**Product:** a long-range FPV quadcopter in the 10-inch class

**Who and why**
- Pilots fly far by live video, from fields without a workshop. They want a craft that arrives complete and can be repaired.

**Volume and cost**
- 5,000 a year
- Parts and assembly: €450 at most, without battery

**Size and mass**
- Within 650 x 650 mm with propellers turning, and 200 mm high with antennas
- 2.4 kg at most, with battery

**Flight**
- All rotors together lift three times the craft's weight
- One rotor reaches 36 N in short steering bursts
- 15 minutes of hover on one battery
- The camera's aim can be set from level to at least 30° up

**Rear compartment**
- Closed, at least 0.5 litre, for the owner's light electronics. It is delivered empty, with no rated payload.

**Handling and repair**
- Battery changed by hand, without tools; plugging in takes 40 N
- Survives a tail-first touchdown of 60 N
- One broken motor support can be replaced alone, with hand tools
- Grit can be cleaned out of the motors
- Settings changed over USB-C without opening the craft
- An audible signal helps to find it in grass

**Safety**
- A fault in the video supply must not take down the radio control link

**Environment**
- Outdoors in dry weather, full sun, dust and grass

**Must fit**
- Battery: six-cell pouch pack, 22.2 V, 4.5 Ah, 155 x 44 x 41 mm, 620 g, with XT90 plug and seven-way JST XH balance plug
- Camera: 19 mm wide, M2 side holes
- Electronics: 30.5 mm square pattern, M3
- Antennas: SMA
- Propellers: 254 mm across, for a 5 mm shaft with M5 nut

# The design

**What the craft has to carry**

My mass budget is 1.87 kg, battery included. Adding up the groups with metal plates gives nearer 2.1 kg, so I size on that: 20.6 N, or 5.2 N a rotor in hover. Three loads size the structure: 36 N up at one motor, 60 N up under the tail, and 40 N into the power socket.

**Keeping blades, battery and compartment apart**

The motors stand 320 mm apart lengthwise and 306 mm across. With 254 mm propellers the swept outline is 574 x 560 mm. The blades pass about 13 mm from the battery lead at the tail. Nothing ties that lead down, so the tail mount needs a clip for it. Bringing each side in by 15 mm would put the tips into that lead.

The battery could hang below or lie on top. Below, the 155 mm pack would run into the rear compartment, which starts about 51 mm behind the centre, and it would take the landings. It goes on top, under a strap. The price is balance: the centre of mass lies about 19 mm aft, so the rear rotors carry (160 + 19)/320 = 56%. Cancelling that means moving the pack 64 mm forward (19 x 2.1/0.62), which puts its nose out over the lens.

**Plates and four loose arms**

A single X-shaped plate has fewer joints, but one crash scraps it all. I use four separate arms, clamped between a 3 mm middle plate and a 3 mm bottom plate, each by two M3 screws. One arm shape serves every corner, because two are turned over.

Carbon laminate is the lighter choice, at about 1.6 g/cm³ against 2.8. The cost aim decides for routed, anodised 7075-T6 sheet. It also takes clinch nuts, which need metal that flows. Windows win back some mass.

The arm is 7 mm thick and 16 mm wide, with 7.6 mm slots under the motor leads. At the first slot, 36 N x 129 mm over 69 mm³ gives 68 MPa, far below yield (about 500 MPa) and under half the fatigue strength (about 160 MPa). Stiffness sets the thickness: the tip rises between 1.3 mm (no slots) and 2.5 mm (slotted throughout). At 5 mm thick that would be 2.7 times as much.

Eight turned 6061 columns hold the 2 mm top plate 25 mm above the middle plate. The board stack's screws end 22 mm up, so 3 mm remains.

**Rotor drive**

A geared motor could be smaller but adds wear and noise. I take direct drive with an outrunner of size 3115 and 900 rpm/V.

- **Torque:** 62 A x 0.0106 N m/A = 0.66 N m before losses; I count on 0.62 N m peak and 0.35 N m rated.
- **Need:** torque follows thrust, so hover takes 0.62 x 5.2/36 = 0.09 N m.
- **Speed:** 13,200 rpm at full thrust uses 14.7 V of the pack's 22.2 V, before losses.

The speed controller gives 65 A a channel and limits the pack to 90 A. All four rotors then reach about 21 N each.

Two 685 ball bearings sit in the turned 7075 base. The hardened steel shaft slides into them, held by one screw, a washer and an O-ring, so the bell comes off for cleaning. Thrust passes through the O-ring, and how far the rotor lifts must be measured. The flux ring is turned steel. The propellers are moulded in PA6-GF30.

**Covers trapped between the plates**

Printing needs no tools but takes machine hours for every craft. At 5,000 a year and this cost aim I mould the covers, in ASA for the sun. They slide over the columns or peg into the plates, and are trapped by the top plate, so they need no screws of their own. They leave their moulds sideways. The left middle cover has a USB-C window, and the block ahead of it holds the buzzer.

Two moulded cheeks carry the camera. It pivots on two M2 screws, and four more run in arc slots whose ends stop it at 0° and 35°.

Smaller items follow the same cost rule: TPU guards moulded for the arm tips, wire covers sawn from ABS channel, and a die-cut EPDM pad under the battery.

**Tail and antennas**

An upright video antenna would reach about 225 mm. Its jack therefore leans aft 45° and the 115 mm stem bends further, which brings the top to 163 mm. The same moulding holds the power socket in a cradle, so plugging in loads the rear columns and not the soldered leads.

**The rear compartment**

A 2 mm aluminium deck hangs from four spacers, with a moulded collar and tub below it, closed by six M3 screws. The plan of 19,500 mm², less walls and slope, times 36.6 mm gives about 0.6 litre.

On a tail-first touchdown, 60 N acts 85 mm behind the rear spacers. Spread over the deck's width, that is about 55 MPa; round the spacers it will be higher. If the middle plate alone carried the load, 60 N x 133 mm over the 35 mm³ left at the x = 47 columns would give 225 MPa, under half of yield. The top plate shares it.

**Power, boards and leads**

The flight controller feeds the receiver directly. A separate board on the deck, in the rotors' draught, makes 10 V for the video transmitter and 5 V for the camera. Its lead is fused at 0.75 A on the flight controller.

Three 18 AWG wires run along each arm under a taped cover. Two 12 AWG leads run from the socket to the speed controller. The receiver sits in a belly case, and its coax drops into a slit foam plug in the collar's notch, which the deck closes. The speed controller, transmitter, receiver, camera, buzzer and antennas are bought.

**Assembly and service**

1. Clinch the nuts, clamp the arms and screw on the columns.
2. Fit the finished motors, tip guards and wire covers.
3. Hang the deck; fit the transmitter, speed controller, side blocks and tail.
4. Solder the heavy leads while the speed controller lies open, then stack the flight controller.
5. Fit the belly case, tub, nose and remaining covers, then the top plate.
6. Add the antenna, battery and balanced propellers.

To change an arm, its wire cover is peeled off and its motor comes off by four screws with its leads still soldered. Then the battery and top plate come off, so that the board stack's nuts can be held. The belly case covers the heads of the stack's screws, so its cable tie is cut and its two screws are taken out. With its own eight screws out, the bottom plate comes down and frees the arm.

**Check against the brief**

- **Outline:** met, 574 x 560 mm of 650 x 650 mm.
- **Height:** met against 200 mm: 163 mm with the body level and about 197 mm when it stands nose down on the ground. That sets the antenna's stem, which leans 60° there: 10 mm more would lift the cap to about 202 mm.
- **Mass:** met on paper, 1.87 kg budget and about 2.1 kg summed, of 2.4 kg; to be weighed.
- **Thrust:** 4 x 21 N is 4.1 times the weight, and one rotor's 36 N fits the peak torque; both to be tested.
- **Hover:** missed if 20% of the charge is kept back: 80 Wh at an estimated 350 W gives 13.7 minutes. The full 15 minutes would use 88% of the 100 Wh pack. The power is to be tested. Keeping the 20% allows 320 W, so about 0.12 kg must go: carbon arms and a carbon top plate save about 0.13 kg, 43% of their 0.31 kg in aluminium. That is barely enough and reopens the choice of sheet, so weight, cost and stiffness have to be worked out.
- **Camera:** met, 0 to 35° where 30° is asked.
- **Compartment:** met, about 0.6 litre against 0.5, and closed. The notch round the coax and the 0.5 mm gap under the deck board would let dust in, so a foam plug fills the one and a die-cut foam ring the other. The collar has no other holes in its sides.
- **Touchdown:** to be tested. The middle plate passes on paper; the deck round its spacers and the moulded tub are open.
- **Battery change:** met, by strap and plug. The cradle's corners under 40 N are to be tested.
- **Arm change, motor cleaning, USB-C:** met, by the steps above, one screw under each motor and a 15 x 8.5 mm window.
- **Audible signal:** a buzzer is fitted; how far it carries in grass is to be tested.
- **Control link:** to be tested. The feeds are separate, but the fuse must be shown to clear a short on the video side while the flight controller keeps running.
- **Sun and dust:** ASA and shielded bearings; to be tested. The wire covers are ABS, which turns brittle in the sun, and must change to ASA.
- **Interfaces:** met: pack, camera, board pattern, SMA threads and 5 mm shafts are drawn to the brief's sizes.
- **Cost:** not costed. Moulded covers, aluminium sheet, one arm shape and one four-channel speed controller serve it. Whether they hold it to €450 needs a priced parts list and assembly times.

A weak spot that must go: the pack has no fuse. The positive lead needs one behind the power socket. Its size has to be worked out: it must carry the 90 A limit without opening in flight, and open in a short before the leads burn.

The pack has no low-voltage cut-off either. The flight controller warns at 3.5 V a cell and, if the pilot flies on, lands the craft by itself at 3.3 V. Whether the charge left then brings it down from height is to be tested.

Left to hang on its leads, the balance plug would come within reach of the rear blades. A silicone band round the pack holds it against the pack's left side, and it pulls out by hand for charging.

Three weak spots stay open. The capacitor stands exposed on the left side; the buzzer block must grow a wall round it. The deck lies partly under the rear rotors; the lift this costs is to be measured, and 0.1 litre is spare for a narrower tub. On the ground the craft rests 11° nose down, with the front blade tips about 20 mm up, in the grass; feet about 49 mm tall under the front guards would level it.

Six changes are not yet in the model that follows: the lighter sheet, for the hover time, the pack's fuse, the lead's clip, the capacitor's wall, the front feet and the ASA wire covers. Any mass they add counts against the hover time. Release waits for all six.

design.py (build123d, millimetres) builds the pieces and their assembly, and ends with product, the parts list, where each made piece names the folder of its shop programs. Its other words: bodies: what moves as one, the first standing still; joins: how the copies of a body hold; joints: a tree, each at 0 in the pose drawn; holds_by: the pair that keeps a setting, or hand, or load; stops: copies that meet at the end of a range; cables: drawn only; order: each copy with the way it comes from, and how far; show: about six seconds of the product at work; in_place: wound, tied or threaded where it sits; yearly: how many are made in a year; spec: the ratings, loads, sizes and flows of such a product; drives: what moves each axis; balances: it walks, flies, swims or balances. Part 1 of 2:

FILE: design.py
"""Long-range FPV quadcopter, 10-inch class. +x is aft, -y is the left side, and the four motors centre on the origin."""
import math
from itertools import accumulate

from build123d import *


# Layout
MOTOR_X, MOTOR_Y = 160, 153
ARM_ANGLE = math.degrees(math.atan2(MOTOR_Y, MOTOR_X))
ARM_REACH = math.hypot(MOTOR_X, MOTOR_Y)
CORNERS = {"front left": (-1, -1), "front right": (-1, 1), "rear right": (1, 1), "rear left": (1, -1)}
BLADE_ANGLES = (-65, 78, 16, 59.5)
ARM_Z, ARM_T, PLATE_T, TOP_T, BAY_H = 50, 7, 3, 2, 25
BOTTOM_Z, MIDDLE_Z = ARM_Z - PLATE_T, ARM_Z + ARM_T
FLOOR_Z = MIDDLE_Z + PLATE_T
TOP_Z = FLOOR_Z + BAY_H
ROOF_Z = TOP_Z + TOP_T

# Holes
M3, M3_CLEAR, M3_CORE, NUT_HOLE, INSERT_D, INSERT_L = 3, 3.2, 2.5, 4.2, 4, 5
PEG_D, PEG_HOLE, PEG_H = 3.8, 4.2, 1.8
SMA_THREAD, SMA_PITCH, SMA_HOLE, SMA_HEX = 6.35, 25.4 / 36, 6.5, 8  # SMA, 1/4-36 UNS

# Mouldings: the least draft on a face, and the lean where steel shuts on steel, in degrees
DRAFT, SHUT_OFF = 0.6, 4
ROOT_R = 0.7  # in inside corners, about half a wall

# Frame
BODY_HALF, NOSE_X, TAIL_X, CORNER_R = 23, -107, 113, 2.5
ARM_HALF, WAIST_Y, SHOULDER, LOBE_END, BUTT_GAP = 8, 31, (25, 40), 68, 0.1
PAD_ROWS, PAD_R = [(-32, ARM_HALF), (-12, 11), (0, 14), (23, 5)], 4  # along and across, from the motor's axis
MOTOR_CIRCLE, MOTOR_RELIEF = 19, 9  # 19 mm motor pattern, four M3
STACK = 30.5  # 30.5 mm board pattern, four M3
ARM_BOLT = (57, 4)
ARM_SLOTS, SLOT_R = [(108.5, 37, 7.6), (149.5, 37, 7.6), (188, 26, 6)], 2.5  # middle, length, width; they let air to the motor's leads
ROOT_WINDOW = [(26.5, -7.5), (44, -3.2), (44, 7.2), (26.5, 15)]
TOP_WINDOWS, TOP_WINDOW = (-39, -3.5, 32, 64), (27, 18)  # under the battery's pad
COLUMN_XS, COLUMN_Y, COLUMN_D, COLUMN_THREAD, SLEEVE_BORE = (-102, -59, 47, 108), 18, 6, 7.5, 6.3
WIRE_COVER_FROM, WIRE_COVER_L, WIRE_COVER_W, WIRE_COVER_H, WIRE_COVER_WALL = 88, 82, 10.4, 4, 1.2
GUARD_FLOOR, GUARD_WALL, GUARD_H, GUARD_FROM, GUARD_DRAFT = 1.2, 1.2, 7.9, -11, 1.5
GUARD_RAMP = [(-4, GUARD_FLOOR), (1.2, GUARD_H)]
GUARD_SLEEVE_D, GUARD_SLEEVE_H = 4.5, 1  # the motor screws clamp on these steel sleeves and only nip the guard

# Motor 3115, heights above the arm
BASE_D, BASE_T, SCALLOP_R, SCALLOP_AT = 33, 4.5, 7.5, 16
SHOULDER_D, TUBE_D, TUBE_BORE = 15.5, 13.97, 9.5  # the stator is bonded: a press would close the upper bearing's seat
STATOR_D, STATOR_BORE, STATOR_Z, STATOR_H, SLOTS, POLES = 31, 14, 7.5, 15, 12, 14
STATOR_TOP = STATOR_Z + STATOR_H
YOKE_D, TOOTH_W, SHOE_W, SHOE_T, END_TURN = 19, 3, 6.4, 1, 2
BEARING_BORE, BEARING_D, BEARING_W, LOWER_BEARING_Z = 5, 11, 5, 1.5  # 685ZZ
BEARING_SEAT_D, JOURNAL_D = BEARING_D - 0.01, BEARING_BORE - 0.01  # N7 and g6: the shaft slides in, and the O-ring preloads the pair
UPPER_BEARING_Z = STATOR_TOP - BEARING_W
BELL_D, RING_BORE, RING_Z, RING_H, MAGNET_T, MAGNET_ARC = 37.2, 34.2, 5.5, 20, 1.3, 21
RING_TOP = RING_Z + RING_H
SPIGOT_D, BELL_BORE, BELL_FLOOR, BELL_RIM, BELL_CROWN, SEAT_D, SEAT_Z = 34.28, 31.6, 25.3, 26.3, 29, 14, 30.5
BELL_WINDOWS, BELL_WINDOW, BELL_WINDOW_R = 6, [(7.8, -2.6), (14.6, -5.8), (14.6, 5.8), (7.8, 2.6)], 1.5
SERRATIONS, SERRATION_DEPTH = 12, 0.4  # they bite into the propeller's hub
SHAFT_D, SHAFT_SEAT_D, COLLAR_D = 5, 5.03, 6.8
SHAFT_Z, SHAFT_TOP, SHAFT_THREAD_Z, SHAFT_TAP, SHAFT_DRILL = 0.7, 46.5, 37.5, 6.5, 8.5  # M5 x 0.8 above, M3 below

# Propeller 10 x 5, three blades: radius, chord, pitch angle, thickness, height and lead of the leading edge
HUB_D, HUB_H, HUB_BORE, HUB_DRAFT, BLADES, CAMBER, TRAIL_LAND = 17, 8, 5.1, 1, 3, 0.05, 0.6
HUB_POCKET_D, HUB_POCKET_H = 2.8, 6
BLADE_ROWS = [(3, 12, 20, 3.2, 5.9, 5.4), (9, 17.5, 21, 3.1, 6.9, 8), (17, 20.5, 25, 2.9, 8.4, 9.8), (26, 22, 27, 2.7, 9.5, 10.5), (37, 22.5, 26, 2.5, 10, 10.7),
              (48, 22.3, 23.5, 2.3, 9.8, 10.7), (59, 21.5, 21, 2.1, 9.4, 10.5), (70, 20, 19, 1.9, 8.8, 10.2), (81, 18.3, 16.5, 1.7, 8.2, 9.7),
              (92, 16.2, 14.5, 1.5, 7.7, 8.9), (103, 13.8, 13, 1.3, 7.3, 7.8), (113, 11.3, 11.5, 1.1, 6.9, 6.3), (121, 8.5, 10.5, 0.9, 6.5, 4.4),
              (127, 4, 9.5, 0.8, 6, 1.6)]
AEROFOIL = [(0.02, 0.39), (0.1, 0.78), (0.3, 1), (0.65, 0.7), (1, 0)]  # shares of the chord and of the thickness, as NACA's four-digit sections
PROP_NUT_H = 7.1

# Camera, 19 mm micro size with M2 brass inserts in its sides
CAMERA_X, CAMERA_Z, CAMERA_W, CAMERA_TILT, TILT_RANGE = -110, 71.5, 19, 12, (0, 35)
CAMERA_HOLES = [(0, 0), (-8.8, -4.2), (-1.5, -7.3)]
CHEEK_T, TILT_SLOT, WAVE_T = 2.5, 2.3, 0.5

# Covers
WALL, SLEEVE_HALF, BRACKET_HALF, BRACKET_Y = 1.8, 4.6, 2.3, 16.8
INNER_Y = BODY_HALF - WALL
PEG_Y, NOSE_PEG, BLOCK_PEGS, MIDDLE_PEG, REAR_PEG = 19, -93, (-51.7, -40.3), -34, 55
BLOCK_FROM, BLOCK_TO, RIB_Y = -54, -38, 25
HOOD_H, HOOD_OPEN, HOOD_PEAK, HOOD_REACH, SKIRT_END = 9, 7.2, 14, 35.6, 16.5
STRAP_NOTCH, USB_X, USB_Z = (-23, 14), 4.5, 75.2
BUZZER_X, BUZZER_Z, BUZZER_D, BUZZER_H, BUZZER_Y, SOUND_HOLE = -47, 79.3, 9, 5.5, -22.5, 6.4
CAPACITOR_AT, CAPACITOR_D, CAPACITOR_H, CAPACITOR_TOP, CAPACITOR_ROUND, GLUE_GAP = (-49.8, -26.5), 13.5, 21, 72, 4, 0.1  # over its shrink sleeve
SEAM_X, SEAM_W, SEAM_DEPTH = -18.6, 1, 0.5
PANEL_IN, PANEL_OUT, REAR_SLEEVE_H = 23.2, 24.6, 12
REAR_INSIDE = [(52, INNER_Y), (81.5, INNER_Y), (85, PANEL_IN), (COLUMN_XS[3] + SLEEVE_HALF, PANEL_IN)]

# Boards
BOARD_T, DAMPER_D, DAMPER_NECK, DAMPER_SHORT, DAMPER_LONG, DAMPER_SQUEEZE, NUT_H = 1.6, 6, 4, 1.5, 3.7, 0.3, 1.5
ESC_Z = FLOOR_Z + NUT_H + DAMPER_SHORT
CONTROLLER_Z = ESC_Z + BOARD_T + 2 * DAMPER_LONG
ESC_L, ESC_W, CONTROLLER_W = 52, 41, 40
VTX_X, VTX_W, VTX_EAR = 80, 36, 8
PHASE_D, PHASE_LINES = 2.3, (-1.2, -3.7, -6.2)

# Battery and strap
BATTERY_X, BATTERY_L, BATTERY_W, BATTERY_H, BATTERY_R, PAD_T, PAD_L, PAD_W, PAD_CORNER = 9, 152, 44, 41, 7, 3, 136, 28, 4
BATTERY_Z = ROOF_Z + PAD_T
STRAP_X, STRAP_W, STRAP_T, BUCKLE_Y = -3.5, 20, 1.5, 4
STRAP_TOP = BATTERY_Z + BATTERY_H + STRAP_T

# Tail
SMA_AT, SMA_LEAN, SMA_PANEL, SMA_SEAT, STEM_D = (136.5, 0, 80), 45, 2.5, 7.5, 3.2
SOCKET_AT, SOCKET_LEAN, SOCKET_H, XT90_L, XT90_W, XT90_PITCH = (156, 11.5, 55), 18, 18.5, 21, 10.3, 11  # XT90
SHEATH_L, SHEATH_H, SOCKET_PLAY, SOCKET_TIE_Z, CRADLE_H = 24.2, 5.5, 0.2, 13.2, 11.5
CRADLE_WEB, CRADLE_ROOT_R, CRADLE_ROOT_H = 2.8, 2, 8  # the socket stands beside this web, so plugging in twists it
PLUG_H, PLUG_BOOT, PLUG_GRIP = 14, 2, 0.04
BALANCE_AT, XH_PITCH, XH_WAYS, XH_WINDOW_X = (79, -24.1, 117), 2.5, 7, 1.5  # against the battery's left side
BAND_X, BAND_W, BAND_T = 79.5, 4, 1  # behind the battery's pad
XH_BODY, XH_FLANGE, XH_RIB = (7.5, 4.1, 18.2), (0.9, 5.7, 19.8), (6.3, 0.7, 0.8)  # JST XHP-7
XH_FOOT = (XH_FLANGE[2] - XH_BODY[2]) / 2
XH_LEVELS = [XH_FLANGE[2] / 2 + XH_PITCH * (way - (XH_WAYS - 1) / 2) for way in range(XH_WAYS)]
PYLON_FOOT, PYLON_HALF, PYLON_FRONT, SMA_PANEL_ENDS = 55, 6.2, TAIL_X + 0.3, (-6.5, 10)
LINTEL_Z, PYLON_KNEE = PYLON_FOOT + 12.5, -5.8  # the back wall's lower edge, and where its inside meets the jack's seat
WEB_Y, WING_T, WING_NOSE, WEB_NOSE = PYLON_HALF - WALL, 3.8, 102.8, 105
WING_HALF_PLAN = [(103.2, 20.8), (105.2, 22.8), (114, 22.8), (118.5, PYLON_HALF)]
SMA_PLACE, SOCKET_PLACE = Location(SMA_AT, (0, SMA_LEAN, 0)), Location(SOCKET_AT, (0, -SOCKET_LEAN, 0))
BALANCE_PLACE = Location(BALANCE_AT, (0, 180, 0))  # its leads enter from behind

# Belly case
BELLY_Z, BELLY_HALF, BELLY_FROM, BELLY_TO, SHELF_FROM, BELLY_BOLT_X, BELLY_WALL = 22, 20.5, 2, 31, -31, 26.5, 1.6
SHELF_Z = BELLY_Z + BELLY_WALL
RECEIVER_Y, RECEIVER_JACK_Z, TIE_X, TIE_W = -12, 29, -10.5, 2.5
LAMP_AT, LAMP_D, JACK_HOLE, BOSS_D = (21.5, 37.5), 4, 6.9, 7.4

# Deck and tub
DECK_Z, DECK_T, SEAM_Z, TUB_SLOPE, TUB_CORNER_R, TUB_FOOT_R = 38, 2, 27, 5, 14, 10
TUB_WALL, COLLAR_WALL, TUB_RIB = 1.4, 1.8, 1
DECK_TOP = DECK_Z + DECK_T
CREASE = (140.5, 88)
DECK_HALF_PLAN = [(49, 0), (110.5, 97.5), CREASE, (204, 36.5)]
TUB_BOSSES = [(x, s * y, s * heading) for x, y, heading in ((90, 42.5, 148), (116, 82.5, 110), (188.5, 34, 35)) for s in (-1, 1)]  # and the way that each one's rib runs
TUB_SCREWS = [(x, y) for x, y, _ in TUB_BOSSES]
DECK_BOARD_X, DECK_BOARD_Z = 165, DECK_TOP + 0.5
DECK_BOARD_HALF_PLAN = [(-31, 62), (-19, 62), (31, 24)]
DECK_BOARD_HOLES = [(x, s * y) for x, y in ((-24, 55), (25, 20)) for s in (-1, 1)]
DECK_WINDOW = [(-26, 47), (-16, 47), (18, 21)]  # under the board
STUB_AT, STUB_PIVOT, STUB_LEAN, STUB_HEADING, STUB_L, STUB_BALL, STUB_TAIL = (108.5, -19.5), 4.5, 36, -81, 29.5, 5.2, 11
COAX_Z, COAX_NOTCH = 32.5, 5.5
COAX_GASKET_X, COAX_GASKET_L, COAX_SPREAD, BOARD_GASKET_W = 55.5, 5, 3.2, 3

STANDING = (Align.CENTER, Align.CENTER, Align.MIN)
HANGING = (Align.CENTER, Align.CENTER, Align.MAX)


def turned(point, degrees):
    c, s = math.cos(math.radians(degrees)), math.sin(math.radians(degrees))
    return point[0] * c - point[1] * s, point[0] * s + point[1] * c


def lean(depth, degrees=DRAFT):
    """How far a drafted face draws in over that depth."""
    return depth * math.tan(math.radians(degrees))


def on_arm(along, across):
    """A place on the rear right arm, in plan."""
    return turned((along, across), ARM_ANGLE)


def both_sides(half):
    """A closed outline from its half on +y."""
    return [*half, *((x, -y) for x, y in reversed(half) if y)]


def outline(points, radius=0):
    """A polygon with rounded corners."""
    anticlockwise = sum(a[0] * b[1] - b[0] * a[1] for a, b in zip(points, [*points[1:], points[0]])) > 0
    with BuildSketch() as shape:
        Polygon(*(points if anticlockwise else points[::-1]), align=None)
        if radius:
            fillet(shape.vertices(), radius)
    return shape.sketch


def span(x, y, z):
    """A block between the limits given on each axis."""
    return Solid.make_box(x[1] - x[0], y[1] - y[0], z[1] - z[0], Plane((x[0], y[0], z[0])))


def side(y):
    """A sketch plane (x, z) at y; it faces -y."""
    return Plane.XZ.offset(-y)


def hexagon(across_flats):
    with BuildSketch() as shape:
        RegularPolygon(across_flats / 2, 6, major_radius=False)
    return shape.sketch


STACK_HOLES = [(sx * STACK / 2, sy * STACK / 2) for sx, sy in CORNERS.values()]
ARM_BOLTS = [(sx * on_arm(*ARM_BOLT)[0], sy * on_arm(*ARM_BOLT)[1]) for sx, sy in CORNERS.values()]
VTX_HOLES = [(VTX_X + x, y) for x, y in STACK_HOLES]
COLUMNS = [(x, s * COLUMN_Y) for x in COLUMN_XS for s in (-1, 1)]
MOTOR_HOLES = [turned((MOTOR_CIRCLE / 2, 0), 45 + 90 * k) for k in range(4)]
BELLY_BOLTS = [(-BELLY_BOLT_X, 0), (BELLY_BOLT_X, 0)]
TOP_PEGS = [(x, s * PEG_Y) for x in (NOSE_PEG, BLOCK_PEGS[0], MIDDLE_PEG) for s in (-1, 1)]
FLOOR_PEGS = [(x, s * PEG_Y) for x in (BLOCK_PEGS[1], REAR_PEG) for s in (-1, 1)]
NOSE_EDGE = [(NOSE_X + 4, 8), (NOSE_X, 13), (NOSE_X, BODY_HALF)]



def make_arm():
    """One shape serves all four corners: two are turned over. The roots butt against each other. Full thrust bends it 2 mm, at 70 MPa."""
    root = [turned(p, -ARM_ANGLE) for p in (SHOULDER, (BUTT_GAP, WAIST_Y), (BUTT_GAP, 10), (10, BUTT_GAP), (21, BUTT_GAP))]
    pad = both_sides([(ARM_REACH + along, across) for along, across in PAD_ROWS])
    with BuildPart() as arm:
        with BuildSketch() as plan:
            add(outline([*pad, (44, -ARM_HALF), *root[::-1], (LOBE_END, ARM_HALF)]))
            fillet(plan.vertices().filter_by(lambda v: v.X > LOBE_END - 1), PAD_R)
            fillet(plan.vertices().filter_by(lambda v: v.X < LOBE_END - 10), CORNER_R)
            with Locations(turned((STACK / 2, STACK / 2), -ARM_ANGLE), ARM_BOLT, *((ARM_REACH + x, y) for x, y in MOTOR_HOLES)):
                Circle(M3_CLEAR / 2, mode=Mode.SUBTRACT)
            with Locations((ARM_REACH, 0)):
                Circle(MOTOR_RELIEF / 2, mode=Mode.SUBTRACT)
            for along, length, width in ARM_SLOTS:
                with Locations((along, 0)):
                    RectangleRounded(length, width, SLOT_R, mode=Mode.SUBTRACT)
            add(outline(ROOT_WINDOW, SLOT_R), mode=Mode.SUBTRACT)
        extrude(amount=ARM_T / 2, both=True)
    return arm.part


def make_middle_plate():
    lobe = [SHOULDER, on_arm(LOBE_END, ARM_HALF), on_arm(LOBE_END, -ARM_HALF), (36, BODY_HALF)]
    half = [*NOSE_EDGE, *((-x, y) for x, y in lobe[::-1]), (0, WAIST_Y), *lobe, (TAIL_X, BODY_HALF)]
    with BuildPart() as plate:
        with BuildSketch():
            add(outline(both_sides(half), CORNER_R))
            with Locations(CAPACITOR_AT):
                Circle(CAPACITOR_D / 2 + 0.25, mode=Mode.SUBTRACT)
            with Locations(*STACK_HOLES, *ARM_BOLTS):
                Circle(NUT_HOLE / 2, mode=Mode.SUBTRACT)
            with Locations(*COLUMNS, *VTX_HOLES):
                Circle(M3_CLEAR / 2, mode=Mode.SUBTRACT)
            with Locations(*FLOOR_PEGS):
                Circle(PEG_HOLE / 2, mode=Mode.SUBTRACT)
            for x, length, width in ((-80, 26, 18), (-43, 11, 20), (0, 12, 12), (45, 16, 16), (VTX_X, 20, 18)):  # windows for air and leads
                with Locations((x, 0)):
                    RectangleRounded(length, width, 4, mode=Mode.SUBTRACT)
        extrude(amount=PLATE_T)
    return plate.part


def make_bottom_plate():
    lobe = [SHOULDER, on_arm(LOBE_END - 4, ARM_HALF + 0.5), on_arm(LOBE_END - 4, -ARM_HALF), (33, 20)]
    with BuildPart() as plate:
        with BuildSketch():
            add(outline(both_sides([*((-x, y) for x, y in lobe[::-1]), (0, WAIST_Y), *lobe]), CORNER_R))
            with Locations(*STACK_HOLES, *ARM_BOLTS):
                Circle(M3_CLEAR / 2, mode=Mode.SUBTRACT)
            with Locations(*BELLY_BOLTS):
                Circle(NUT_HOLE / 2, mode=Mode.SUBTRACT)
            RectangleRounded(12, 12, 4, mode=Mode.SUBTRACT)
        extrude(amount=PLATE_T)
    return plate.part


def make_top_plate():
    """It narrows to the battery's width where the strap passes."""
    (front, back), neck = STRAP_NOTCH, BATTERY_W / 2
    half = [*NOSE_EDGE, (front, BODY_HALF), (front + 4, neck), (back - 4, neck), (back, BODY_HALF), (TAIL_X, BODY_HALF)]
    with BuildPart() as plate:
        with BuildSketch():
            add(outline(both_sides(half), CORNER_R))
            with Locations(*COLUMNS):
                Circle(M3_CLEAR / 2, mode=Mode.SUBTRACT)
            with Locations(*TOP_PEGS):
                Circle(PEG_HOLE / 2, mode=Mode.SUBTRACT)
            with Locations((95, 0)):
                RectangleRounded(11, 20, 4, mode=Mode.SUBTRACT)
            with Locations(*((x, 0) for x in TOP_WINDOWS)):
                RectangleRounded(*TOP_WINDOW, 4, mode=Mode.SUBTRACT)
        extrude(amount=TOP_T)
    return plate.part


def deck_plan():
    """Round at the corners, and sharp at the crease in each after edge."""
    with BuildSketch() as plan:
        add(outline(both_sides(DECK_HALF_PLAN)))
        fillet(plan.vertices().filter_by(lambda v: abs(v.X - CREASE[0]) > 1), TUB_CORNER_R)
    return plan.sketch


def make_deck():
    with BuildPart() as deck:
        with BuildSketch():
            add(deck_plan())
            with Locations(*VTX_HOLES, *TUB_SCREWS):
                Circle(M3_CLEAR / 2, mode=Mode.SUBTRACT)
            with Locations(*((DECK_BOARD_X + x, y) for x, y in DECK_BOARD_HOLES)):
                Circle(NUT_HOLE / 2, mode=Mode.SUBTRACT)
            with Locations(STUB_AT):
                Circle(SMA_HOLE / 2, mode=Mode.SUBTRACT)
            with Locations((DECK_BOARD_X, 0)):
                add(outline(both_sides(DECK_WINDOW), 4), mode=Mode.SUBTRACT)
        extrude(amount=DECK_T)
    return deck.part


def pillar(length):
    """A round pillar, tapped M3 at both ends."""
    with BuildPart() as part:
        Cylinder(COLUMN_D / 2, length, align=STANDING)
        chamfer(part.edges().filter_by(GeomType.CIRCLE), 0.3)
        Cylinder(M3_CORE / 2, length, align=STANDING, mode=Mode.SUBTRACT)
        with Locations((0, 0, 0), (0, 0, length - COLUMN_THREAD)):
            Cylinder(M3 / 2, COLUMN_THREAD, align=STANDING, mode=Mode.SUBTRACT)
    return part.part


def make_column():
    return pillar(BAY_H)


def make_deck_spacer():
    return pillar(MIDDLE_Z - DECK_TOP)


def wire_cover_section():
    half, inner, roof = WIRE_COVER_W / 2, WIRE_COVER_W / 2 - WIRE_COVER_WALL, WIRE_COVER_H - WIRE_COVER_WALL
    right = [(inner, roof), (inner, 0), (half, 0), (half, WIRE_COVER_H - 0.6), (half - 0.6, WIRE_COVER_H)]
    return [*right, *((-y, z) for y, z in reversed(right))]


def make_wire_cover():
    with BuildPart() as cover:
        extrude(Plane.YZ * outline(wire_cover_section()), WIRE_COVER_L)
    return cover.part


def guard_envelope():
    """The tip guard before it is hollowed."""
    with BuildPart() as body:
        with BuildSketch():
            add(outline(both_sides([(GUARD_FROM, PAD_ROWS[1][1] + 0.25), *PAD_ROWS[2:]]), PAD_R))
            offset(amount=GUARD_WALL)
        extrude(amount=GUARD_H, taper=-GUARD_DRAFT)
    return body.part


def make_tip_guard():
    """A shoe round the arm's tip, under the motor screws."""
    with BuildPart() as guard:
        add(guard_envelope())
        extrude(Plane.XY.offset(GUARD_FLOOR) * outline(both_sides(PAD_ROWS), PAD_R), GUARD_H, taper=-GUARD_DRAFT, mode=Mode.SUBTRACT)
        extrude(side(0) * outline([(-20, GUARD_FLOOR), *GUARD_RAMP, (-20, GUARD_H)]), 20, both=True, mode=Mode.SUBTRACT)
        with Locations(*MOTOR_HOLES):
            Hole(GUARD_SLEEVE_D / 2 + 0.1)
        Hole(MOTOR_RELIEF / 2)
    return guard.part


# Motor and propeller

def make_motor_base():
    """Four tapped lobes and a tube that carries the stator outside and both bearings inside."""
    seat, bore, lower = BEARING_SEAT_D / 2, TUBE_BORE / 2, LOWER_BEARING_Z + BEARING_W
    section = [(seat + 0.3, 0), (BASE_D / 2, 0), (BASE_D / 2, BASE_T - 1.5), (BASE_D / 2 - 1.5, BASE_T), (SHOULDER_D / 2, BASE_T),
               (SHOULDER_D / 2, STATOR_Z), (TUBE_D / 2, STATOR_Z), (TUBE_D / 2, STATOR_TOP - 0.4), (TUBE_D / 2 - 0.4, STATOR_TOP),
               (seat + 0.3, STATOR_TOP), (seat, STATOR_TOP - 0.3), (seat, UPPER_BEARING_Z), (bore, UPPER_BEARING_Z), (bore, lower), (seat, lower), (seat, 0.3)]
    with BuildPart() as base:
        revolve(Plane.XZ * outline(section), Axis.Z)
        with PolarLocations(SCALLOP_AT, 4):
            Hole(SCALLOP_R)
        with Locations(*MOTOR_HOLES):
            Cylinder(M3 / 2, BASE_T, align=STANDING, mode=Mode.SUBTRACT)
    return base.part


def make_stator_core():
    with BuildPart() as core:
        with BuildSketch():
            Circle(STATOR_D / 2)
            Circle(STATOR_D / 2 - SHOE_T, mode=Mode.SUBTRACT)
            with PolarLocations(STATOR_D / 2, SLOTS):
                Rectangle(4 * SHOE_T, math.pi * STATOR_D / SLOTS - SHOE_W, mode=Mode.SUBTRACT)
            with PolarLocations((YOKE_D + STATOR_D - SHOE_T - 1) / 4, SLOTS, start_angle=180 / SLOTS):
                Rectangle((STATOR_D - YOKE_D) / 2, TOOTH_W)
            Circle(YOKE_D / 2)
            Circle(STATOR_BORE / 2, mode=Mode.SUBTRACT)
        extrude(amount=STATOR_H)
    return core.part


def make_winding():
    """Twelve coils, the links under them, and the sleeve where the three leads leave."""
    with BuildPart() as coil:
        for radius, width in ((YOKE_D / 2 + 0.3, 4.8), (STATOR_D / 2 - 1.5, 6.6)):
            with BuildSketch(Plane.YZ.offset(radius)), Locations((0, STATOR_H / 2)):
                RectangleRounded(width, STATOR_H + 2 * END_TURN, 2)
        loft()
        add(span((0, STATOR_D), (-TOOTH_W / 2, TOOTH_W / 2), (0, STATOR_H)), mode=Mode.SUBTRACT)
    with BuildPart() as winding:
        with PolarLocations(0, SLOTS, start_angle=180 / SLOTS):
            add(coil.part)
        with BuildSketch(Plane.XY.offset(-END_TURN - 0.5)):
            Circle(13)
            Circle(10.5, mode=Mode.SUBTRACT)
        extrude(amount=1)
        add(span((-13.5, -11), (-3.8, 3.8), (0.1 - STATOR_Z, -END_TURN - 0.2)))
    return winding.part


def make_flux_ring():
    with BuildPart() as ring:
        Cylinder(BELL_D / 2, RING_H, align=STANDING)
        Hole(RING_BORE / 2)
        chamfer(ring.edges().filter_by(GeomType.CIRCLE), 0.25)
    return ring.part


def make_magnet():
    outer = RING_BORE / 2 - 0.02
    with BuildPart() as magnet:
        revolve(Plane.XZ * outline([(outer - MAGNET_T, 0), (outer, 0), (outer, STATOR_H), (outer - MAGNET_T, STATOR_H)]), Axis.Z, MAGNET_ARC)
    return magnet.part


def make_bell():
    """The spoked cap: its spigot is pressed into the flux ring, and the propeller sits on its hub."""
    section = [(SHAFT_D / 2 + 0.3, BELL_FLOOR), (BELL_BORE / 2, BELL_FLOOR), (BELL_BORE / 2, STATOR_TOP), (SPIGOT_D / 2 - 0.3, STATOR_TOP),
               (SPIGOT_D / 2, STATOR_TOP + 0.3), (SPIGOT_D / 2, RING_TOP), (BELL_D / 2, RING_TOP), (BELL_D / 2, BELL_RIM), (BELL_D / 2 - 1, BELL_RIM + 1),
               (SEAT_D / 2, BELL_CROWN), (SEAT_D / 2, SEAT_Z), (SHAFT_D / 2, SEAT_Z), (SHAFT_D / 2, BELL_FLOOR + 0.3)]
    with BuildPart() as bell:
        revolve(Plane.XZ * outline(section), Axis.Z)
        with BuildSketch(), PolarLocations(0, BELL_WINDOWS):
            add(outline(BELL_WINDOW, BELL_WINDOW_R))
        extrude(amount=SEAT_Z, mode=Mode.SUBTRACT)
        vee = Plane.YZ * outline([(-SERRATION_DEPTH, SEAT_Z), (0, SEAT_Z - SERRATION_DEPTH), (SERRATION_DEPTH, SEAT_Z)])
        groove = extrude(vee, SEAT_D, mode=Mode.PRIVATE)
        with PolarLocations(0, SERRATIONS):
            add(groove, mode=Mode.SUBTRACT)
    return bell.part


def make_motor_shaft():
    """The collar lies between the upper bearing and the bell; the propeller nut draws the bell down on it."""
    section = [(0, SHAFT_Z + SHAFT_DRILL + 0.75), (M3_CORE / 2, SHAFT_Z + SHAFT_DRILL), (M3_CORE / 2, SHAFT_Z + SHAFT_TAP), (M3 / 2, SHAFT_Z + SHAFT_TAP),
               (M3 / 2, SHAFT_Z), (JOURNAL_D / 2 - 0.3, SHAFT_Z), (JOURNAL_D / 2, SHAFT_Z + 0.3), (JOURNAL_D / 2, STATOR_TOP), (COLLAR_D / 2, STATOR_TOP),
               (COLLAR_D / 2, BELL_FLOOR), (SHAFT_SEAT_D / 2, BELL_FLOOR), (SHAFT_SEAT_D / 2, SEAT_Z), (SHAFT_D / 2, SEAT_Z),
               (SHAFT_D / 2, SHAFT_TOP - 0.6), (SHAFT_D / 2 - 0.6, SHAFT_TOP), (0, SHAFT_TOP)]
    with BuildPart() as shaft:
        revolve(Plane.XZ * outline(section), Axis.Z)
    return shaft.part


def mean_line(row, share):
    """A place (y, z) on a blade's cambered mean line, at that share of the chord from the leading edge."""
    _, chord, pitch, _, height, lead = row
    run, drop = turned((chord * share, 0), pitch)
    return Vector(lead - run, height - drop + 4 * CAMBER * chord * share * (1 - share))


def blade_section(row):
    """A round nose, a hollow underside and a thin trailing edge."""
    nose, thickness = mean_line(row, 0), row[3]
    back, face = ([mean_line(row, share) + Vector(0, way * (thickness * part + TRAIL_LAND * share) / 2) for share, part in AEROFOIL] for way in (1, -1))
    steps = [math.sqrt(share) for share, _ in AEROFOIL]
    with BuildSketch(Plane.YZ.offset(row[0])) as section:
        with BuildLine():
            add(Edge.make_spline([*back[::-1], nose, *face], parameters=[*(-step for step in steps[::-1]), 0, *steps]))
            Line(face[-1], back[-1])
        make_face()
    return section.sketch


def make_propeller_ccw():
    waist = HUB_D / 2 - lean(HUB_H / 2, HUB_DRAFT)
    with BuildPart() as blade:
        loft([blade_section(row) for row in BLADE_ROWS])
    with BuildPart() as propeller:
        revolve(Plane.XZ * outline([(HUB_BORE / 2, 0), (waist, 0), (HUB_D / 2, HUB_H / 2), (waist, HUB_H), (HUB_BORE / 2, HUB_H)]), Axis.Z)
        with PolarLocations(0, BLADES):
            add(blade.part)
        with PolarLocations((HUB_D + HUB_BORE) / 4, 2 * BLADES, start_angle=90 / BLADES):  # cored from below
            Cone(HUB_POCKET_D / 2, HUB_POCKET_D / 2 - lean(HUB_POCKET_H), HUB_POCKET_H, align=STANDING, mode=Mode.SUBTRACT)
    return propeller.part


def make_propeller_cw():
    return mirror(make_propeller_ccw(), Plane.XZ)


# Covers stand on the middle plate, slide over the columns and are trapped by the top plate. They leave their moulds sideways

def sleeve_plan(x):
    """The part of a cover that goes round the column at x. It is widest at the wall's inner face."""
    half = [(SLEEVE_HALF - 2, COLUMN_Y - SLEEVE_HALF), (SLEEVE_HALF - 0.2, COLUMN_Y - SLEEVE_HALF + 2), (SLEEVE_HALF, INNER_Y), (SLEEVE_HALF - WALL, BODY_HALF)]
    return outline([*((x + out, y) for out, y in half), *((x - out, y) for out, y in half[::-1])])


def column_bore(x):
    """Narrowest at half height, where two core pins meet, with a lead-in at each end."""
    mouth, lead_in = SLEEVE_BORE / 2 + lean(BAY_H / 2), 0.25
    with BuildPart() as bore:
        revolve(Plane.XZ * outline([(0, 0), (mouth + lead_in, 0), (mouth, lead_in), (SLEEVE_BORE / 2, BAY_H / 2), (mouth, BAY_H - lead_in), (mouth + lead_in, BAY_H),
                                    (0, BAY_H)]), Axis.Z)
    return Pos(x, COLUMN_Y) * bore.part


def peg_bracket(x, level):
    """A ledge inside a cover's upper or lower edge, with the peg that enters the plate."""
    inward = -1 if level else 1
    with BuildPart() as bracket:
        for y, less in ((INNER_Y, 0), (BRACKET_Y, 0.15)):
            with BuildSketch(side(y)), Locations((x, level + inward * (WALL - less) / 2)):
                Rectangle(2 * (BRACKET_HALF - less), WALL - less)
        loft(ruled=True)
        with Locations((x, PEG_Y, level - inward * PEG_H / 2)):
            Cylinder(PEG_D / 2, PEG_H)
    return bracket.part


def make_camera_cheek_right():
    x, inner, outer = COLUMN_XS[0], CAMERA_W / 2, CAMERA_W / 2 + CHEEK_T
    pivot, front = Vector(CAMERA_X, CAMERA_Z - FLOOR_Z), COLUMN_XS[0] - SLEEVE_HALF
    with BuildPart() as cheek:
        extrude(side(outer) * outline([(front, 0), (front, BAY_H), (-113, BAY_H), (-121, BAY_H - 1.5), (-123.5, 13), (-122, 5), (-114.5, 0)]), CHEEK_T)
        extrude(sleeve_plan(x), BAY_H)
        extrude(outline([(front - 0.3, inner), (front + 2, inner), (front + 2.2, COLUMN_Y), (front, INNER_Y)]), BAY_H)
        loft([Plane.XY.offset(z) * outline([(reach, outer - 0.5), (-105, outer - 0.5), (-105, 21)]) for z, reach in ((14, -106.4), (18, -111), (BAY_H, -111))], ruled=True)
        add(column_bore(x), mode=Mode.SUBTRACT)
        with BuildSketch(side(outer)):
            with Locations(pivot):
                Circle(TILT_SLOT / 2)
            for hole in CAMERA_HOLES[1:]:  # the slots' ends stop the tilt
                play = math.degrees((TILT_SLOT - 2) / 2 / math.hypot(*hole))
                tilts = (TILT_RANGE[0] + play, sum(TILT_RANGE) / 2, TILT_RANGE[1] - play)
                SlotArc(Edge.make_three_point_arc(*(pivot + Vector(turned(hole, -tilt)) for tilt in tilts)), TILT_SLOT)
        extrude(amount=CHEEK_T, mode=Mode.SUBTRACT)
        with BuildSketch(side(inner)), Locations((front - 0.6, BAY_H - 4.2)):  # cores the gusset out
            SlotOverall(5, 2.4, rotation=90)
        extrude(amount=-CHEEK_T - 0.3, mode=Mode.SUBTRACT)
    return cheek.part


def make_camera_cheek_left():
    return mirror(make_camera_cheek_right(), Plane.XZ)


def make_nose_cover_right():
    """Two upright ribs, hollow behind, and a bulge low down."""
    x = COLUMN_XS[1]
    with BuildPart() as cover:
        with BuildSketch():
            add(outline([(-96, INNER_Y), (x - 2, INNER_Y), (x - 2, BODY_HALF), (-63, BODY_HALF), (-64, RIB_Y), (-77, RIB_Y), (-77.8, BODY_HALF),
                         (-79.2, BODY_HALF), (-80, RIB_Y), (-85, RIB_Y), (-86.5, BODY_HALF), (-95, BODY_HALF), (-96, 22)]))
            add(sleeve_plan(x))
            for start, end in ((-85, -80.5), (-76.5, x - SLEEVE_HALF)):
                add(outline([(start, INNER_Y), (start + 0.8, BODY_HALF), (end - 0.8, BODY_HALF), (end, INNER_Y)]), mode=Mode.SUBTRACT)
        extrude(amount=BAY_H)
        loft([side(BODY_HALF) * outline([(-77.8, 0.5), (-61.3, 0.5), (-57, 7.5), (-62.2, 13.4), (-77.8, 13.4)]),
              side(26.5) * outline([(-77, 4.5), (-63.5, 4.5), (-61.5, 8), (-64, 12.5), (-77, 12.5)])], ruled=True)
        loft([Plane.YZ.offset(at) * outline([(BODY_HALF, 12), (out, 12), (out, top), (BODY_HALF, top)]) for at, out, top in ((-64.2, 24.9, 24), (-57.5, 23.2, 16.5))], ruled=True)
        with BuildSketch(side(BODY_HALF)), Locations((-70, 8.2)):
            Rectangle(11.2, 6.4)
        extrude(amount=-1.6, taper=15, mode=Mode.SUBTRACT)
        add(column_bore(x), mode=Mode.SUBTRACT)
        add(peg_bracket(NOSE_PEG, BAY_H))
    return cover.part


def make_nose_cover_left():
    return mirror(make_nose_cover_right(), Plane.XZ)


def faceted_block():
    """The panel between the nose cover and the middle cover, with a peg in each plate."""
    with BuildPart() as block:
        add(span((BLOCK_FROM, BLOCK_TO), (INNER_Y, BODY_HALF), (0, BAY_H)))
        loft([side(BODY_HALF) * outline([(BLOCK_FROM, BAY_H), (BLOCK_FROM, 16.5), (BLOCK_FROM, 13.5), (-53, 10), (-39, 10), (BLOCK_TO, 14.5), (BLOCK_TO, 17.5), (BLOCK_TO, BAY_H)]),
              side(RIB_Y) * outline([(-53, BAY_H), (-51, 16.5), (-52.3, 13.5), (-51, 12.5), (-41, 12.5), (-39.8, 14.5), (-41.2, 17.5), (-40, BAY_H)])], ruled=True)
        add([peg_bracket(BLOCK_PEGS[0], BAY_H), peg_bracket(BLOCK_PEGS[1], 0)])
    return block.part


def make_blank_block():
    with BuildPart() as block:
        add(faceted_block())
        with BuildSketch(side(INNER_Y)), Locations(((BLOCK_FROM + BLOCK_TO) / 2, 17.5)):
            RectangleRounded(9, 10, 1.5)
        extrude(amount=-WALL, taper=10, mode=Mode.SUBTRACT)
    return block.part


def capacitor_form(more=0):
    """The capacitor, hanging from its top, and so much more all round."""
    with BuildPart() as form:
        with Locations((0, 0, more)):
            Cylinder(CAPACITOR_D / 2 + more, CAPACITOR_H + more, align=HANGING)
        fillet(form.edges().sort_by(Axis.Z)[-1], CAPACITOR_ROUND + more)
    return form.part


def capacitor_scoop(more=GLUE_GAP):
    return Pos(*CAPACITOR_AT, CAPACITOR_TOP - FLOOR_Z) * capacitor_form(more)


def buzzer_seat():
    return side(BUZZER_Y) * Pos(BUZZER_X, BUZZER_Z - FLOOR_Z, -WALL) * Solid.make_cylinder(BUZZER_D / 2 + GLUE_GAP, WALL)


def make_buzzer_block():
    """The buzzer sits behind its hole, and the capacitor lies in a scoop below it."""
    with BuildPart() as block:
        add(capacitor_scoop(WALL))
        add(span((BLOCK_FROM, BLOCK_TO), (-BODY_HALF, 0), (0, BAY_H)), mode=Mode.INTERSECT)
        add(mirror(faceted_block(), Plane.XZ, mode=Mode.PRIVATE))
        add([capacitor_scoop(), buzzer_seat()], mode=Mode.SUBTRACT)
        with Locations(side(BUZZER_Y) * Pos(BUZZER_X, BUZZER_Z - FLOOR_Z)):
            Cylinder(SOUND_HOLE / 2, 2 * WALL, align=STANDING, mode=Mode.SUBTRACT)
    return block.part


def hood_room():
    """The hollow under the hoods and behind the skirt, where the motors' leads pass."""
    half = [(HOOD_REACH, PEG_Y), (HOOD_REACH, 38), (SKIRT_END, 38), (SKIRT_END, 33.3), (7.4, WAIST_Y - WALL)]
    with BuildSketch() as foot:
        add(outline([*half, *((-x, y) for x, y in half[::-1])]))
    with BuildPart() as room:
        loft([Plane.XY.offset(HOOD_OPEN) * outline([(13, BODY_HALF), (15.5, 31.5), (31, BODY_HALF)]),
              Plane.XY.offset(HOOD_PEAK - 2.5) * outline([(15.8, 23.2), (16.2, 24.2), (18, 23.2)])], ruled=True)
        mirror(about=Plane.YZ)
        loft([foot.sketch, Plane.XY.offset(HOOD_OPEN) * offset(foot.sketch, -lean(HOOD_OPEN, SHUT_OFF), kind=Kind.INTERSECTION, mode=Mode.PRIVATE)], ruled=True)
    return room.part


def middle_cover(usb=False):
    """The wall beside the board stack, with a skirt between the arms and a hood over each motor's leads."""
    x, (front, back), start, end = COLUMN_XS[2], STRAP_NOTCH, BLOCK_TO + 0.5, COLUMN_XS[2] - SLEEVE_HALF - 1
    eave = [(11.5, 33), (16, 35), (32, 27.5), (35, 22)]
    with BuildPart() as hood:
        extrude(outline([(0, 22), (0, WAIST_Y), (7, WAIST_Y), *eave[1:]]), HOOD_H)
        loft([Plane.XY.offset(HOOD_H) * outline([(11.5, 22), *eave]),
              Plane.XY.offset(HOOD_PEAK) * outline([(15, 22), (15, 23.4), (16, 23.6), (17, 23.3), (17.3, 22)])], ruled=True)
        extrude(Plane.YZ * outline([(22, HOOD_H), (WAIST_Y, HOOD_H), (22, HOOD_H + 0.6)]), 14)
        mirror(about=Plane.YZ)
    with BuildPart() as cover:
        with BuildSketch():
            add(outline([(start, INNER_Y), (end - 2.5, INNER_Y), (end - 1.5, INNER_Y - WALL), (x - 3, INNER_Y - WALL), (x - 3, INNER_Y), (end, INNER_Y), (end, BODY_HALF),
                         (start, BODY_HALF)]))
            add(sleeve_plan(x))
        extrude(amount=BAY_H)
        add(hood.part)
        add(hood_room(), mode=Mode.SUBTRACT)
        add(span((front, back), (INNER_Y, BODY_HALF), (BAY_H - 4, BAY_H)), mode=Mode.SUBTRACT)
        add(span((SEAM_X - SEAM_W / 2, SEAM_X + SEAM_W / 2), (BODY_HALF - SEAM_DEPTH, BODY_HALF), (HOOD_PEAK, BAY_H)), mode=Mode.SUBTRACT)
        add(span((TIE_X - TIE_W / 2 - 0.3, TIE_X + TIE_W / 2 + 0.3), (16, 40), (0, 1.4)), mode=Mode.SUBTRACT)
        if usb:
            with BuildSketch(side(BODY_HALF)), Locations((USB_X, USB_Z - FLOOR_Z - 0.5)):  # room for a USB-C plug
                RectangleRounded(15, 8.5, 1)
            extrude(amount=WALL, mode=Mode.SUBTRACT)
        add(column_bore(x), mode=Mode.SUBTRACT)
        add(peg_bracket(MIDDLE_PEG, BAY_H))
    return cover.part


def make_middle_cover_right():
    return middle_cover()


def make_middle_cover_left():
    return mirror(middle_cover(usb=True), Plane.XZ)


def make_rear_cover_right():
    """Vents beside the video transmitter, and a plain panel that laps over the middle plate's edge."""
    x, (start, _), (end, _) = COLUMN_XS[3], REAR_INSIDE[0], REAR_INSIDE[-1]
    panel = [(end, PANEL_IN + 0.6), (end - 0.8, PANEL_OUT), (84, PANEL_OUT)]
    with BuildPart() as cover:
        extrude(sleeve_plan(x), BAY_H)  # between the tail mount's wings
        extrude(outline([(x - SLEEVE_HALF, INNER_Y), (x + SLEEVE_HALF, INNER_Y), (x + SLEEVE_HALF, PANEL_IN), (x - SLEEVE_HALF, PANEL_IN)]), BAY_H)
        taper = [(y, BAY_H / 2 + way * (REAR_SLEEVE_H / 2 - lean(PANEL_IN - y))) for y, way in ((PANEL_IN, 1), (0, 1), (0, -1), (PANEL_IN, -1))]
        extrude(Plane.YZ * outline(taper), TAIL_X, mode=Mode.INTERSECT)
        add(column_bore(x), mode=Mode.SUBTRACT)
        extrude(outline([*REAR_INSIDE, *panel, (81, BODY_HALF), (start, BODY_HALF)]), BAY_H)
        extrude(outline([(84, PANEL_IN), REAR_INSIDE[-1], *panel]), -PLATE_T)
        extrude(Plane.YZ.offset(53) * outline([(BODY_HALF, 0), (25.5, 0), (25.5, 1), (BODY_HALF, 3.5)]), 22)
        with BuildSketch(side(BODY_HALF)):
            with Locations((65, 6.5)):
                Rectangle(23, 5.5)
            with Locations((65, 17)):
                Rectangle(23, 12)
            with BuildLine():
                Polyline((56.5, 15.5), (56.5, 24), (73.5, 24), (73.5, 15.5))
                ThreePointArc((73.5, 15.5), (65, 12.2), (56.5, 15.5))
            make_face(mode=Mode.SUBTRACT)
        extrude(amount=WALL, mode=Mode.SUBTRACT)
        add(peg_bracket(REAR_PEG, 0))
    return cover.part


def make_rear_cover_left():
    return mirror(make_rear_cover_right(), Plane.XZ)


def on_panel(out, up):
    """A place (x, z) measured from the seat of the antenna's jack."""
    x, z = turned((out, up), SMA_LEAN)
    return SMA_AT[0] + x, SMA_AT[2] + z


def pylon_room():
    """The hollow of the tail mount, open below and in front. Its cheeks keep the jack's hexagon from turning."""
    (back, knee), bottom, lintel, top = on_panel(0, PYLON_KNEE), 20, LINTEL_Z, 90
    profile = [(PYLON_FRONT, bottom), (back + 3, bottom), (back + 2.5, lintel), (back + 0.2, lintel), (back, knee), on_panel(0, 8.6), (PYLON_FRONT, TOP_Z - WING_T)]
    narrow = SMA_HEX / 2 + 0.1
    with BuildPart() as room:
        extrude(side(0) * outline(profile), PYLON_HALF, both=True)
        extrude(Plane.YZ * outline([(way * (narrow + lean(top - z)), z) for way, z in ((1, top), (-1, top), (-1, bottom), (1, bottom))]), 2 * TAIL_X, mode=Mode.INTERSECT)
        along_cheeks = [edge for edge in room.edges() if abs(edge.tangent_at().Y) < 0.1 and edge.center().Z > lintel + 1 and edge.center().X > PYLON_FRONT + 1]
        fillet([edge for edge in along_cheeks if abs(Plane(SMA_PLACE).to_local_coords(edge.center()).Z) > 0.1], ROOT_R)  # the jack's seat stays flat
    return room.part


def socket_cradle():
    """A web with a floor and two side walls. The socket's sheath lies under the walls' ends, which take the pull of unplugging; a cable tie keeps it in."""
    body, sheath, ledge = XT90_L / 2 + SOCKET_PLAY, SHEATH_L / 2 + SOCKET_PLAY, SHEATH_H + SOCKET_PLAY
    face_y, brow = PYLON_HALF - SOCKET_AT[1], SOCKET_TIE_Z + TIE_W / 2 + 0.5
    foot = [(-sheath, -2), (sheath, -2), (sheath + WALL, 0), (sheath + WALL, ledge), (body + WALL, ledge + 2.5), (body + WALL, CRADLE_H)]
    with BuildPart() as cradle:
        extrude(side(face_y) * outline([*foot, (XT90_L / 2, CRADLE_H), (XT90_L / 2, brow), (4, brow), (-6, SOCKET_H + 6), (-sheath - 5, SOCKET_H), (-sheath - 5, ledge)]), CRADLE_WEB)
        for wall in ([*foot, (body, CRADLE_H), (body, ledge), (sheath, ledge), (sheath, 0), (-sheath, 0)],
                     [(-body - WALL, ledge), (-body, ledge), (-body, CRADLE_H), (-body - WALL, CRADLE_H)]):
            extrude(Plane.XZ.offset(-face_y) * outline(wall), -XT90_W, taper=DRAFT)
    return SOCKET_PLACE * cradle.part


def web_root():
    """The cradle's web keeps its full thickness under the pylon's back wall, and meets that wall in a round."""
    front, back, inner = on_panel(0, PYLON_KNEE)[0] + 0.2, on_panel(SMA_PANEL + 0.2, SMA_PANEL_ENDS[0])[0], PYLON_HALF - CRADLE_WEB
    lintel, toe, heel = Plane.XY.offset(LINTEL_Z), back + CRADLE_ROOT_R, inner - CRADLE_ROOT_R
    with BuildPart() as root:
        extrude(lintel * outline([(front, inner), (toe, inner), (toe, PYLON_HALF), (front, PYLON_HALF)]), 20, dir=(0, 0, -1), taper=DRAFT)
        add(socket_cradle(), mode=Mode.INTERSECT)
        with BuildSketch(lintel):
            add(outline([(back - 1, heel), (toe, heel), (toe, WEB_Y), (back - 1, WEB_Y)]))
            with Locations((toe, heel)):
                Circle(CRADLE_ROOT_R, mode=Mode.SUBTRACT)
        extrude(amount=CRADLE_ROOT_H)
    return root.part

def tail_moulding():
    """A slim pylon for the antenna's jack, with the power socket's cradle on its right. Two wings go over the rear columns."""
    low, high = (on_panel(SMA_PANEL + 0.2, up) for up in SMA_PANEL_ENDS)
    profile = side(WEB_Y) * outline([(PYLON_FRONT, PYLON_FOOT), (low[0], PYLON_FOOT), low, high, (PYLON_FRONT, TOP_Z)])
    with BuildPart() as wing:
        extrude(outline([*both_sides(WING_HALF_PLAN), (WING_NOSE, WEB_Y)]), WING_T / 2, both=True)
        section = [(y, WING_T / 2 - lean(abs(y - WEB_Y))) for y in (-BODY_HALF, WEB_Y, BODY_HALF)]
        extrude(Plane.YZ * outline(both_sides(section)), 2 * TAIL_X, mode=Mode.INTERSECT)
        with Locations(*COLUMNS[-2:]):
            Hole(SLEEVE_BORE / 2)
    with BuildPart() as mount:
        extrude(profile, WEB_Y + PYLON_HALF, taper=DRAFT)
        extrude(profile, -WALL)
        split(bisect_by=Plane(SMA_PLACE).offset(SMA_PANEL), keep=Keep.BOTTOM)  # a flat seat for the jack's nut
        with Locations((0, 0, FLOOR_Z + WING_T / 2), (0, 0, TOP_Z - WING_T / 2)):
            add(wing.part)
        # The right cheek runs on between the wings, and carries the push of plugging in
        add(span((WEB_NOSE, PYLON_FRONT), (WEB_Y, PYLON_HALF), (FLOOR_Z + WING_T / 2, TOP_Z - WING_T / 2)))
        add(socket_cradle())
        add(pylon_room(), mode=Mode.SUBTRACT)
        add(web_root())
        with Locations(SOCKET_PLACE * Pos(-XT90_L / 2 - 0.8, PYLON_HALF - SOCKET_AT[1], SOCKET_TIE_Z)):
            Box(1.6, 2 * CRADLE_WEB + 1, TIE_W + 0.5, mode=Mode.SUBTRACT)
    return mount.part


def make_tail_mount():
    with BuildPart() as mount:
        add(tail_moulding())
        with Locations(SMA_PLACE):
            Cylinder(SMA_HOLE / 2, SMA_PANEL, align=STANDING, mode=Mode.SUBTRACT)
    return mount.part


def make_belly_case():
    """Holds the receiver. It is open toward the shelf that carries the harness plugs."""
    tall, notch, shelf = BOTTOM_Z - SHELF_Z, 6, Plane.XY.offset(SHELF_Z)
    with BuildPart() as room:
        with BuildSketch(shelf) as plan:
            add(outline(both_sides([(0, BELLY_HALF - WALL), (BELLY_TO - WALL, BELLY_HALF - WALL)])))
            SlotCenterPoint((BELLY_TO, 0), BELLY_BOLTS[1], BOSS_D, mode=Mode.SUBTRACT)  # the after boss grows out of the wall
            fillet(plan.vertices().group_by(Axis.X)[-1], 1)
        extrude(amount=tall, taper=-DRAFT)
        fillet(room.faces().sort_by(Axis.Z)[0].edges(), ROOT_R)
    with BuildPart() as case:
        extrude(shelf * outline(both_sides([(BELLY_FROM, BELLY_HALF), (BELLY_TO, BELLY_HALF)])), tall, taper=DRAFT)
        add(room.part, mode=Mode.SUBTRACT)
        extrude(side(0) * outline([(SHELF_FROM, BELLY_Z), (BELLY_TO - 1.5, BELLY_Z), (BELLY_TO, SHELF_Z), (SHELF_FROM, SHELF_Z)]), BELLY_HALF, both=True)
        with Locations((*BELLY_BOLTS[0], SHELF_Z)):
            Cone(BOSS_D / 2, BOSS_D / 2 - lean(tall), tall, align=STANDING)
        fillet(case.edges(Select.LAST).filter_by(GeomType.CIRCLE).sort_by(Axis.Z)[0], ROOT_R)
        with Locations(*((x, y, SHELF_Z) for x, y in BELLY_BOLTS)):
            Cone(1.7, 1.7 + lean(tall), tall, align=STANDING, mode=Mode.SUBTRACT)
            Cylinder(1.7, BELLY_WALL, align=HANGING, mode=Mode.SUBTRACT)
        add(belly_holes(), mode=Mode.SUBTRACT)
        extrude(Plane.YZ.offset(10) * outline([(-BELLY_HALF, 32), (0.6 - BELLY_HALF, 32), (0.6 - BELLY_HALF, 32.6), (-BELLY_HALF, 33.6)]), 17, mode=Mode.SUBTRACT)
        for x, y, length, width in ((7, -BELLY_HALF, 16, 6), (BELLY_TO, -8.5, 6, 7)):  # notches for the leads
            with BuildSketch(Plane.XY.offset(BOTTOM_Z - notch)), Locations((x, y)):
                Rectangle(length, width)
            extrude(amount=notch, taper=-SHUT_OFF, mode=Mode.SUBTRACT)
    return case.part


def belly_holes():
    """One shows the receiver's lamp, and its jack stands through the other."""
    return [side(-BELLY_HALF) * Pos(*LAMP_AT, -WALL - 0.5) * Solid.make_cylinder(LAMP_D / 2, 2 * WALL),
            Plane.YZ.offset(BELLY_TO) * Pos(RECEIVER_Y, RECEIVER_JACK_Z, -WALL - 0.5) * Solid.make_cylinder(JACK_HOLE / 2, 2 * WALL)]


def tub_body(inset=0):
    """The outside of the tub and its collar, or with an inset the room in them."""
    with BuildPart() as body:
        with BuildSketch(Plane.XY.offset(DECK_Z)):
            add(deck_plan())
            if inset:
                offset(amount=-inset)
        extrude(amount=DECK_Z - inset, dir=(0, 0, -1), taper=TUB_SLOPE)
        fillet(body.faces().sort_by(Axis.Z)[0].edges(), TUB_FOOT_R - inset)
    return body.part


def tub_shell(wall, bottom, top):
    """A slice of the shell, with six bosses that stand off the wall, each tied to it by a rib."""
    tall, foot = top - bottom, TUB_RIB / 2 + lean(top - bottom)
    with BuildPart() as post:
        Cone(BOSS_D / 2 + lean(tall), BOSS_D / 2, tall, align=STANDING)
        extrude(Plane.YZ * outline([(-foot, 0), (foot, 0), (TUB_RIB / 2, tall), (-TUB_RIB / 2, tall)]), 20)
    layer = span((0, 300), (-150, 150), (bottom, top))
    with BuildPart() as room:
        add(tub_body(wall) & layer)
        for x, y, heading in TUB_BOSSES:
            placed = Pos(x, y, bottom) * Rot(0, 0, heading) * post.part
            add(placed, mode=Mode.SUBTRACT)
            roots = room.edges(Select.LAST).filter_by_position(Axis.Z, bottom + 0.1, top - 0.1).filter_by(lambda edge: placed.distance_to(edge @ 0.5) < 0.01)
            fillet(roots, ROOT_R)
    with BuildPart() as shell:
        add(tub_body() & layer)
        add(room.part, mode=Mode.SUBTRACT)
    return shell.part


def make_tub():
    """Each boss is cored down to the floor under its insert."""
    mouth, deep = INSERT_D / 2, SEAM_Z - TUB_WALL - 0.4
    with BuildPart() as tub:
        add(tub_shell(TUB_WALL, 0, SEAM_Z))
        with Locations(*((x, y, SEAM_Z) for x, y in TUB_SCREWS)):
            Cone(mouth - lean(deep), mouth, deep, align=HANGING, mode=Mode.SUBTRACT)
    return tub.part


def coax_notch(start, length):
    """The notch for the receiver's coax, along x. It widens toward the deck."""
    deep = DECK_Z - COAX_Z
    with BuildPart() as notch:
        with BuildSketch(Plane.YZ.offset(start)), Locations((RECEIVER_Y, COAX_Z)):
            Circle(COAX_NOTCH / 2)
            Trapezoid(COAX_NOTCH + 2 * lean(deep, SHUT_OFF), deep, 90 - SHUT_OFF, rotation=180, align=(Align.CENTER, Align.MAX))
        extrude(amount=length)
    return notch.part


def make_tub_collar():
    """The receiver's coax drops into a notch that the deck closes."""
    tall = DECK_Z - SEAM_Z
    with BuildPart() as collar:
        add(tub_shell(COLLAR_WALL, SEAM_Z, DECK_Z))
        with Locations(*((x, y, SEAM_Z) for x, y in TUB_SCREWS)):
            Cone(1.7, 1.7 + lean(tall), tall, align=STANDING, mode=Mode.SUBTRACT)
        add(coax_notch(DECK_HALF_PLAN[0][0], 15), mode=Mode.SUBTRACT)
    return collar.part


def make_coax_gasket():
    """A foam plug that fills the notch. It is cut with a plain slit, and drawn as the coax spreads it."""
    with BuildPart() as gasket:
        add(coax_notch(COAX_GASKET_X, COAX_GASKET_L))
        with Locations(Plane.YZ.offset(COAX_GASKET_X) * Pos(RECEIVER_Y, COAX_Z)):
            Cylinder(COAX_SPREAD / 2, COAX_GASKET_L, align=STANDING, mode=Mode.SUBTRACT)
    return gasket.part


def make_board_gasket():
    """A ring of 1 mm foam round the deck's window, drawn as the deck board presses it."""
    with BuildPart() as gasket:
        with BuildSketch():
            offset(outline(both_sides(DECK_WINDOW), 4), BOARD_GASKET_W)
            add(outline(both_sides(DECK_WINDOW), 4), mode=Mode.SUBTRACT)
        extrude(amount=DECK_BOARD_Z - DECK_TOP)
    return gasket.part


def make_battery_pad():
    with BuildPart() as pad:
        with BuildSketch():
            RectangleRounded(PAD_L, PAD_W, PAD_CORNER)
        extrude(amount=PAD_T)
    return pad.part


# Boards

def make_flight_controller():
    with BuildPart() as board:
        with BuildSketch():
            RectangleRounded(CONTROLLER_W, CONTROLLER_W, 3)
            with Locations(*STACK_HOLES):
                Circle(DAMPER_NECK / 2, mode=Mode.SUBTRACT)
        extrude(amount=BOARD_T)
    return board.part


def make_deck_board():
    with BuildPart() as board:
        with BuildSketch():
            add(outline(both_sides(DECK_BOARD_HALF_PLAN), 3))
            with Locations(*DECK_BOARD_HOLES):
                Circle(M3_CLEAR / 2, mode=Mode.SUBTRACT)
        extrude(amount=BOARD_T)
    return board.part


# Bought units

def make_speed_controller():
    """Transistors below, a finned heat spreader above, and the harness socket ahead of the spreader."""
    with BuildPart() as esc:
        with BuildSketch():
            RectangleRounded(ESC_L, ESC_W, 3)
            with Locations(*STACK_HOLES):
                Circle(DAMPER_NECK / 2, mode=Mode.SUBTRACT)
        extrude(amount=BOARD_T)
        with GridLocations(7, 6, 6, 4):
            Box(6, 5, 1, align=HANGING)
        with Locations((0, 0, BOARD_T)):
            Box(23, 36, 2, align=STANDING)
            with GridLocations(1, 4, 1, 9):
                Box(23, 2, 3, align=STANDING)
            with Locations((-15, 0)):
                Box(4.3, 10, 2.9, align=STANDING)
    return esc.part


def make_damper():
    with BuildPart() as damper:
        Cylinder(DAMPER_NECK / 2, BOARD_T, align=STANDING)
        Cylinder(DAMPER_D / 2, DAMPER_SHORT, align=HANGING)
        with Locations((0, 0, BOARD_T)):
            Cylinder(DAMPER_D / 2, DAMPER_LONG, align=STANDING)
        Hole(M3 / 2)
    return damper.part


def make_video_transmitter():
    with BuildPart() as vtx:
        with BuildSketch(Plane.XY.offset(2)):
            RectangleRounded(VTX_W + 1, VTX_W + 1, 3)
        extrude(amount=VTX_EAR - 2)
        with Locations((0, 0, VTX_EAR)), GridLocations(1, 3.6, 1, 7):
            Box(VTX_W - 2, 1.4, 5, align=STANDING)
        with Locations(*STACK_HOLES):
            Cylinder(3, 2, align=STANDING)
            Hole(M3_CLEAR / 2)
    return vtx.part
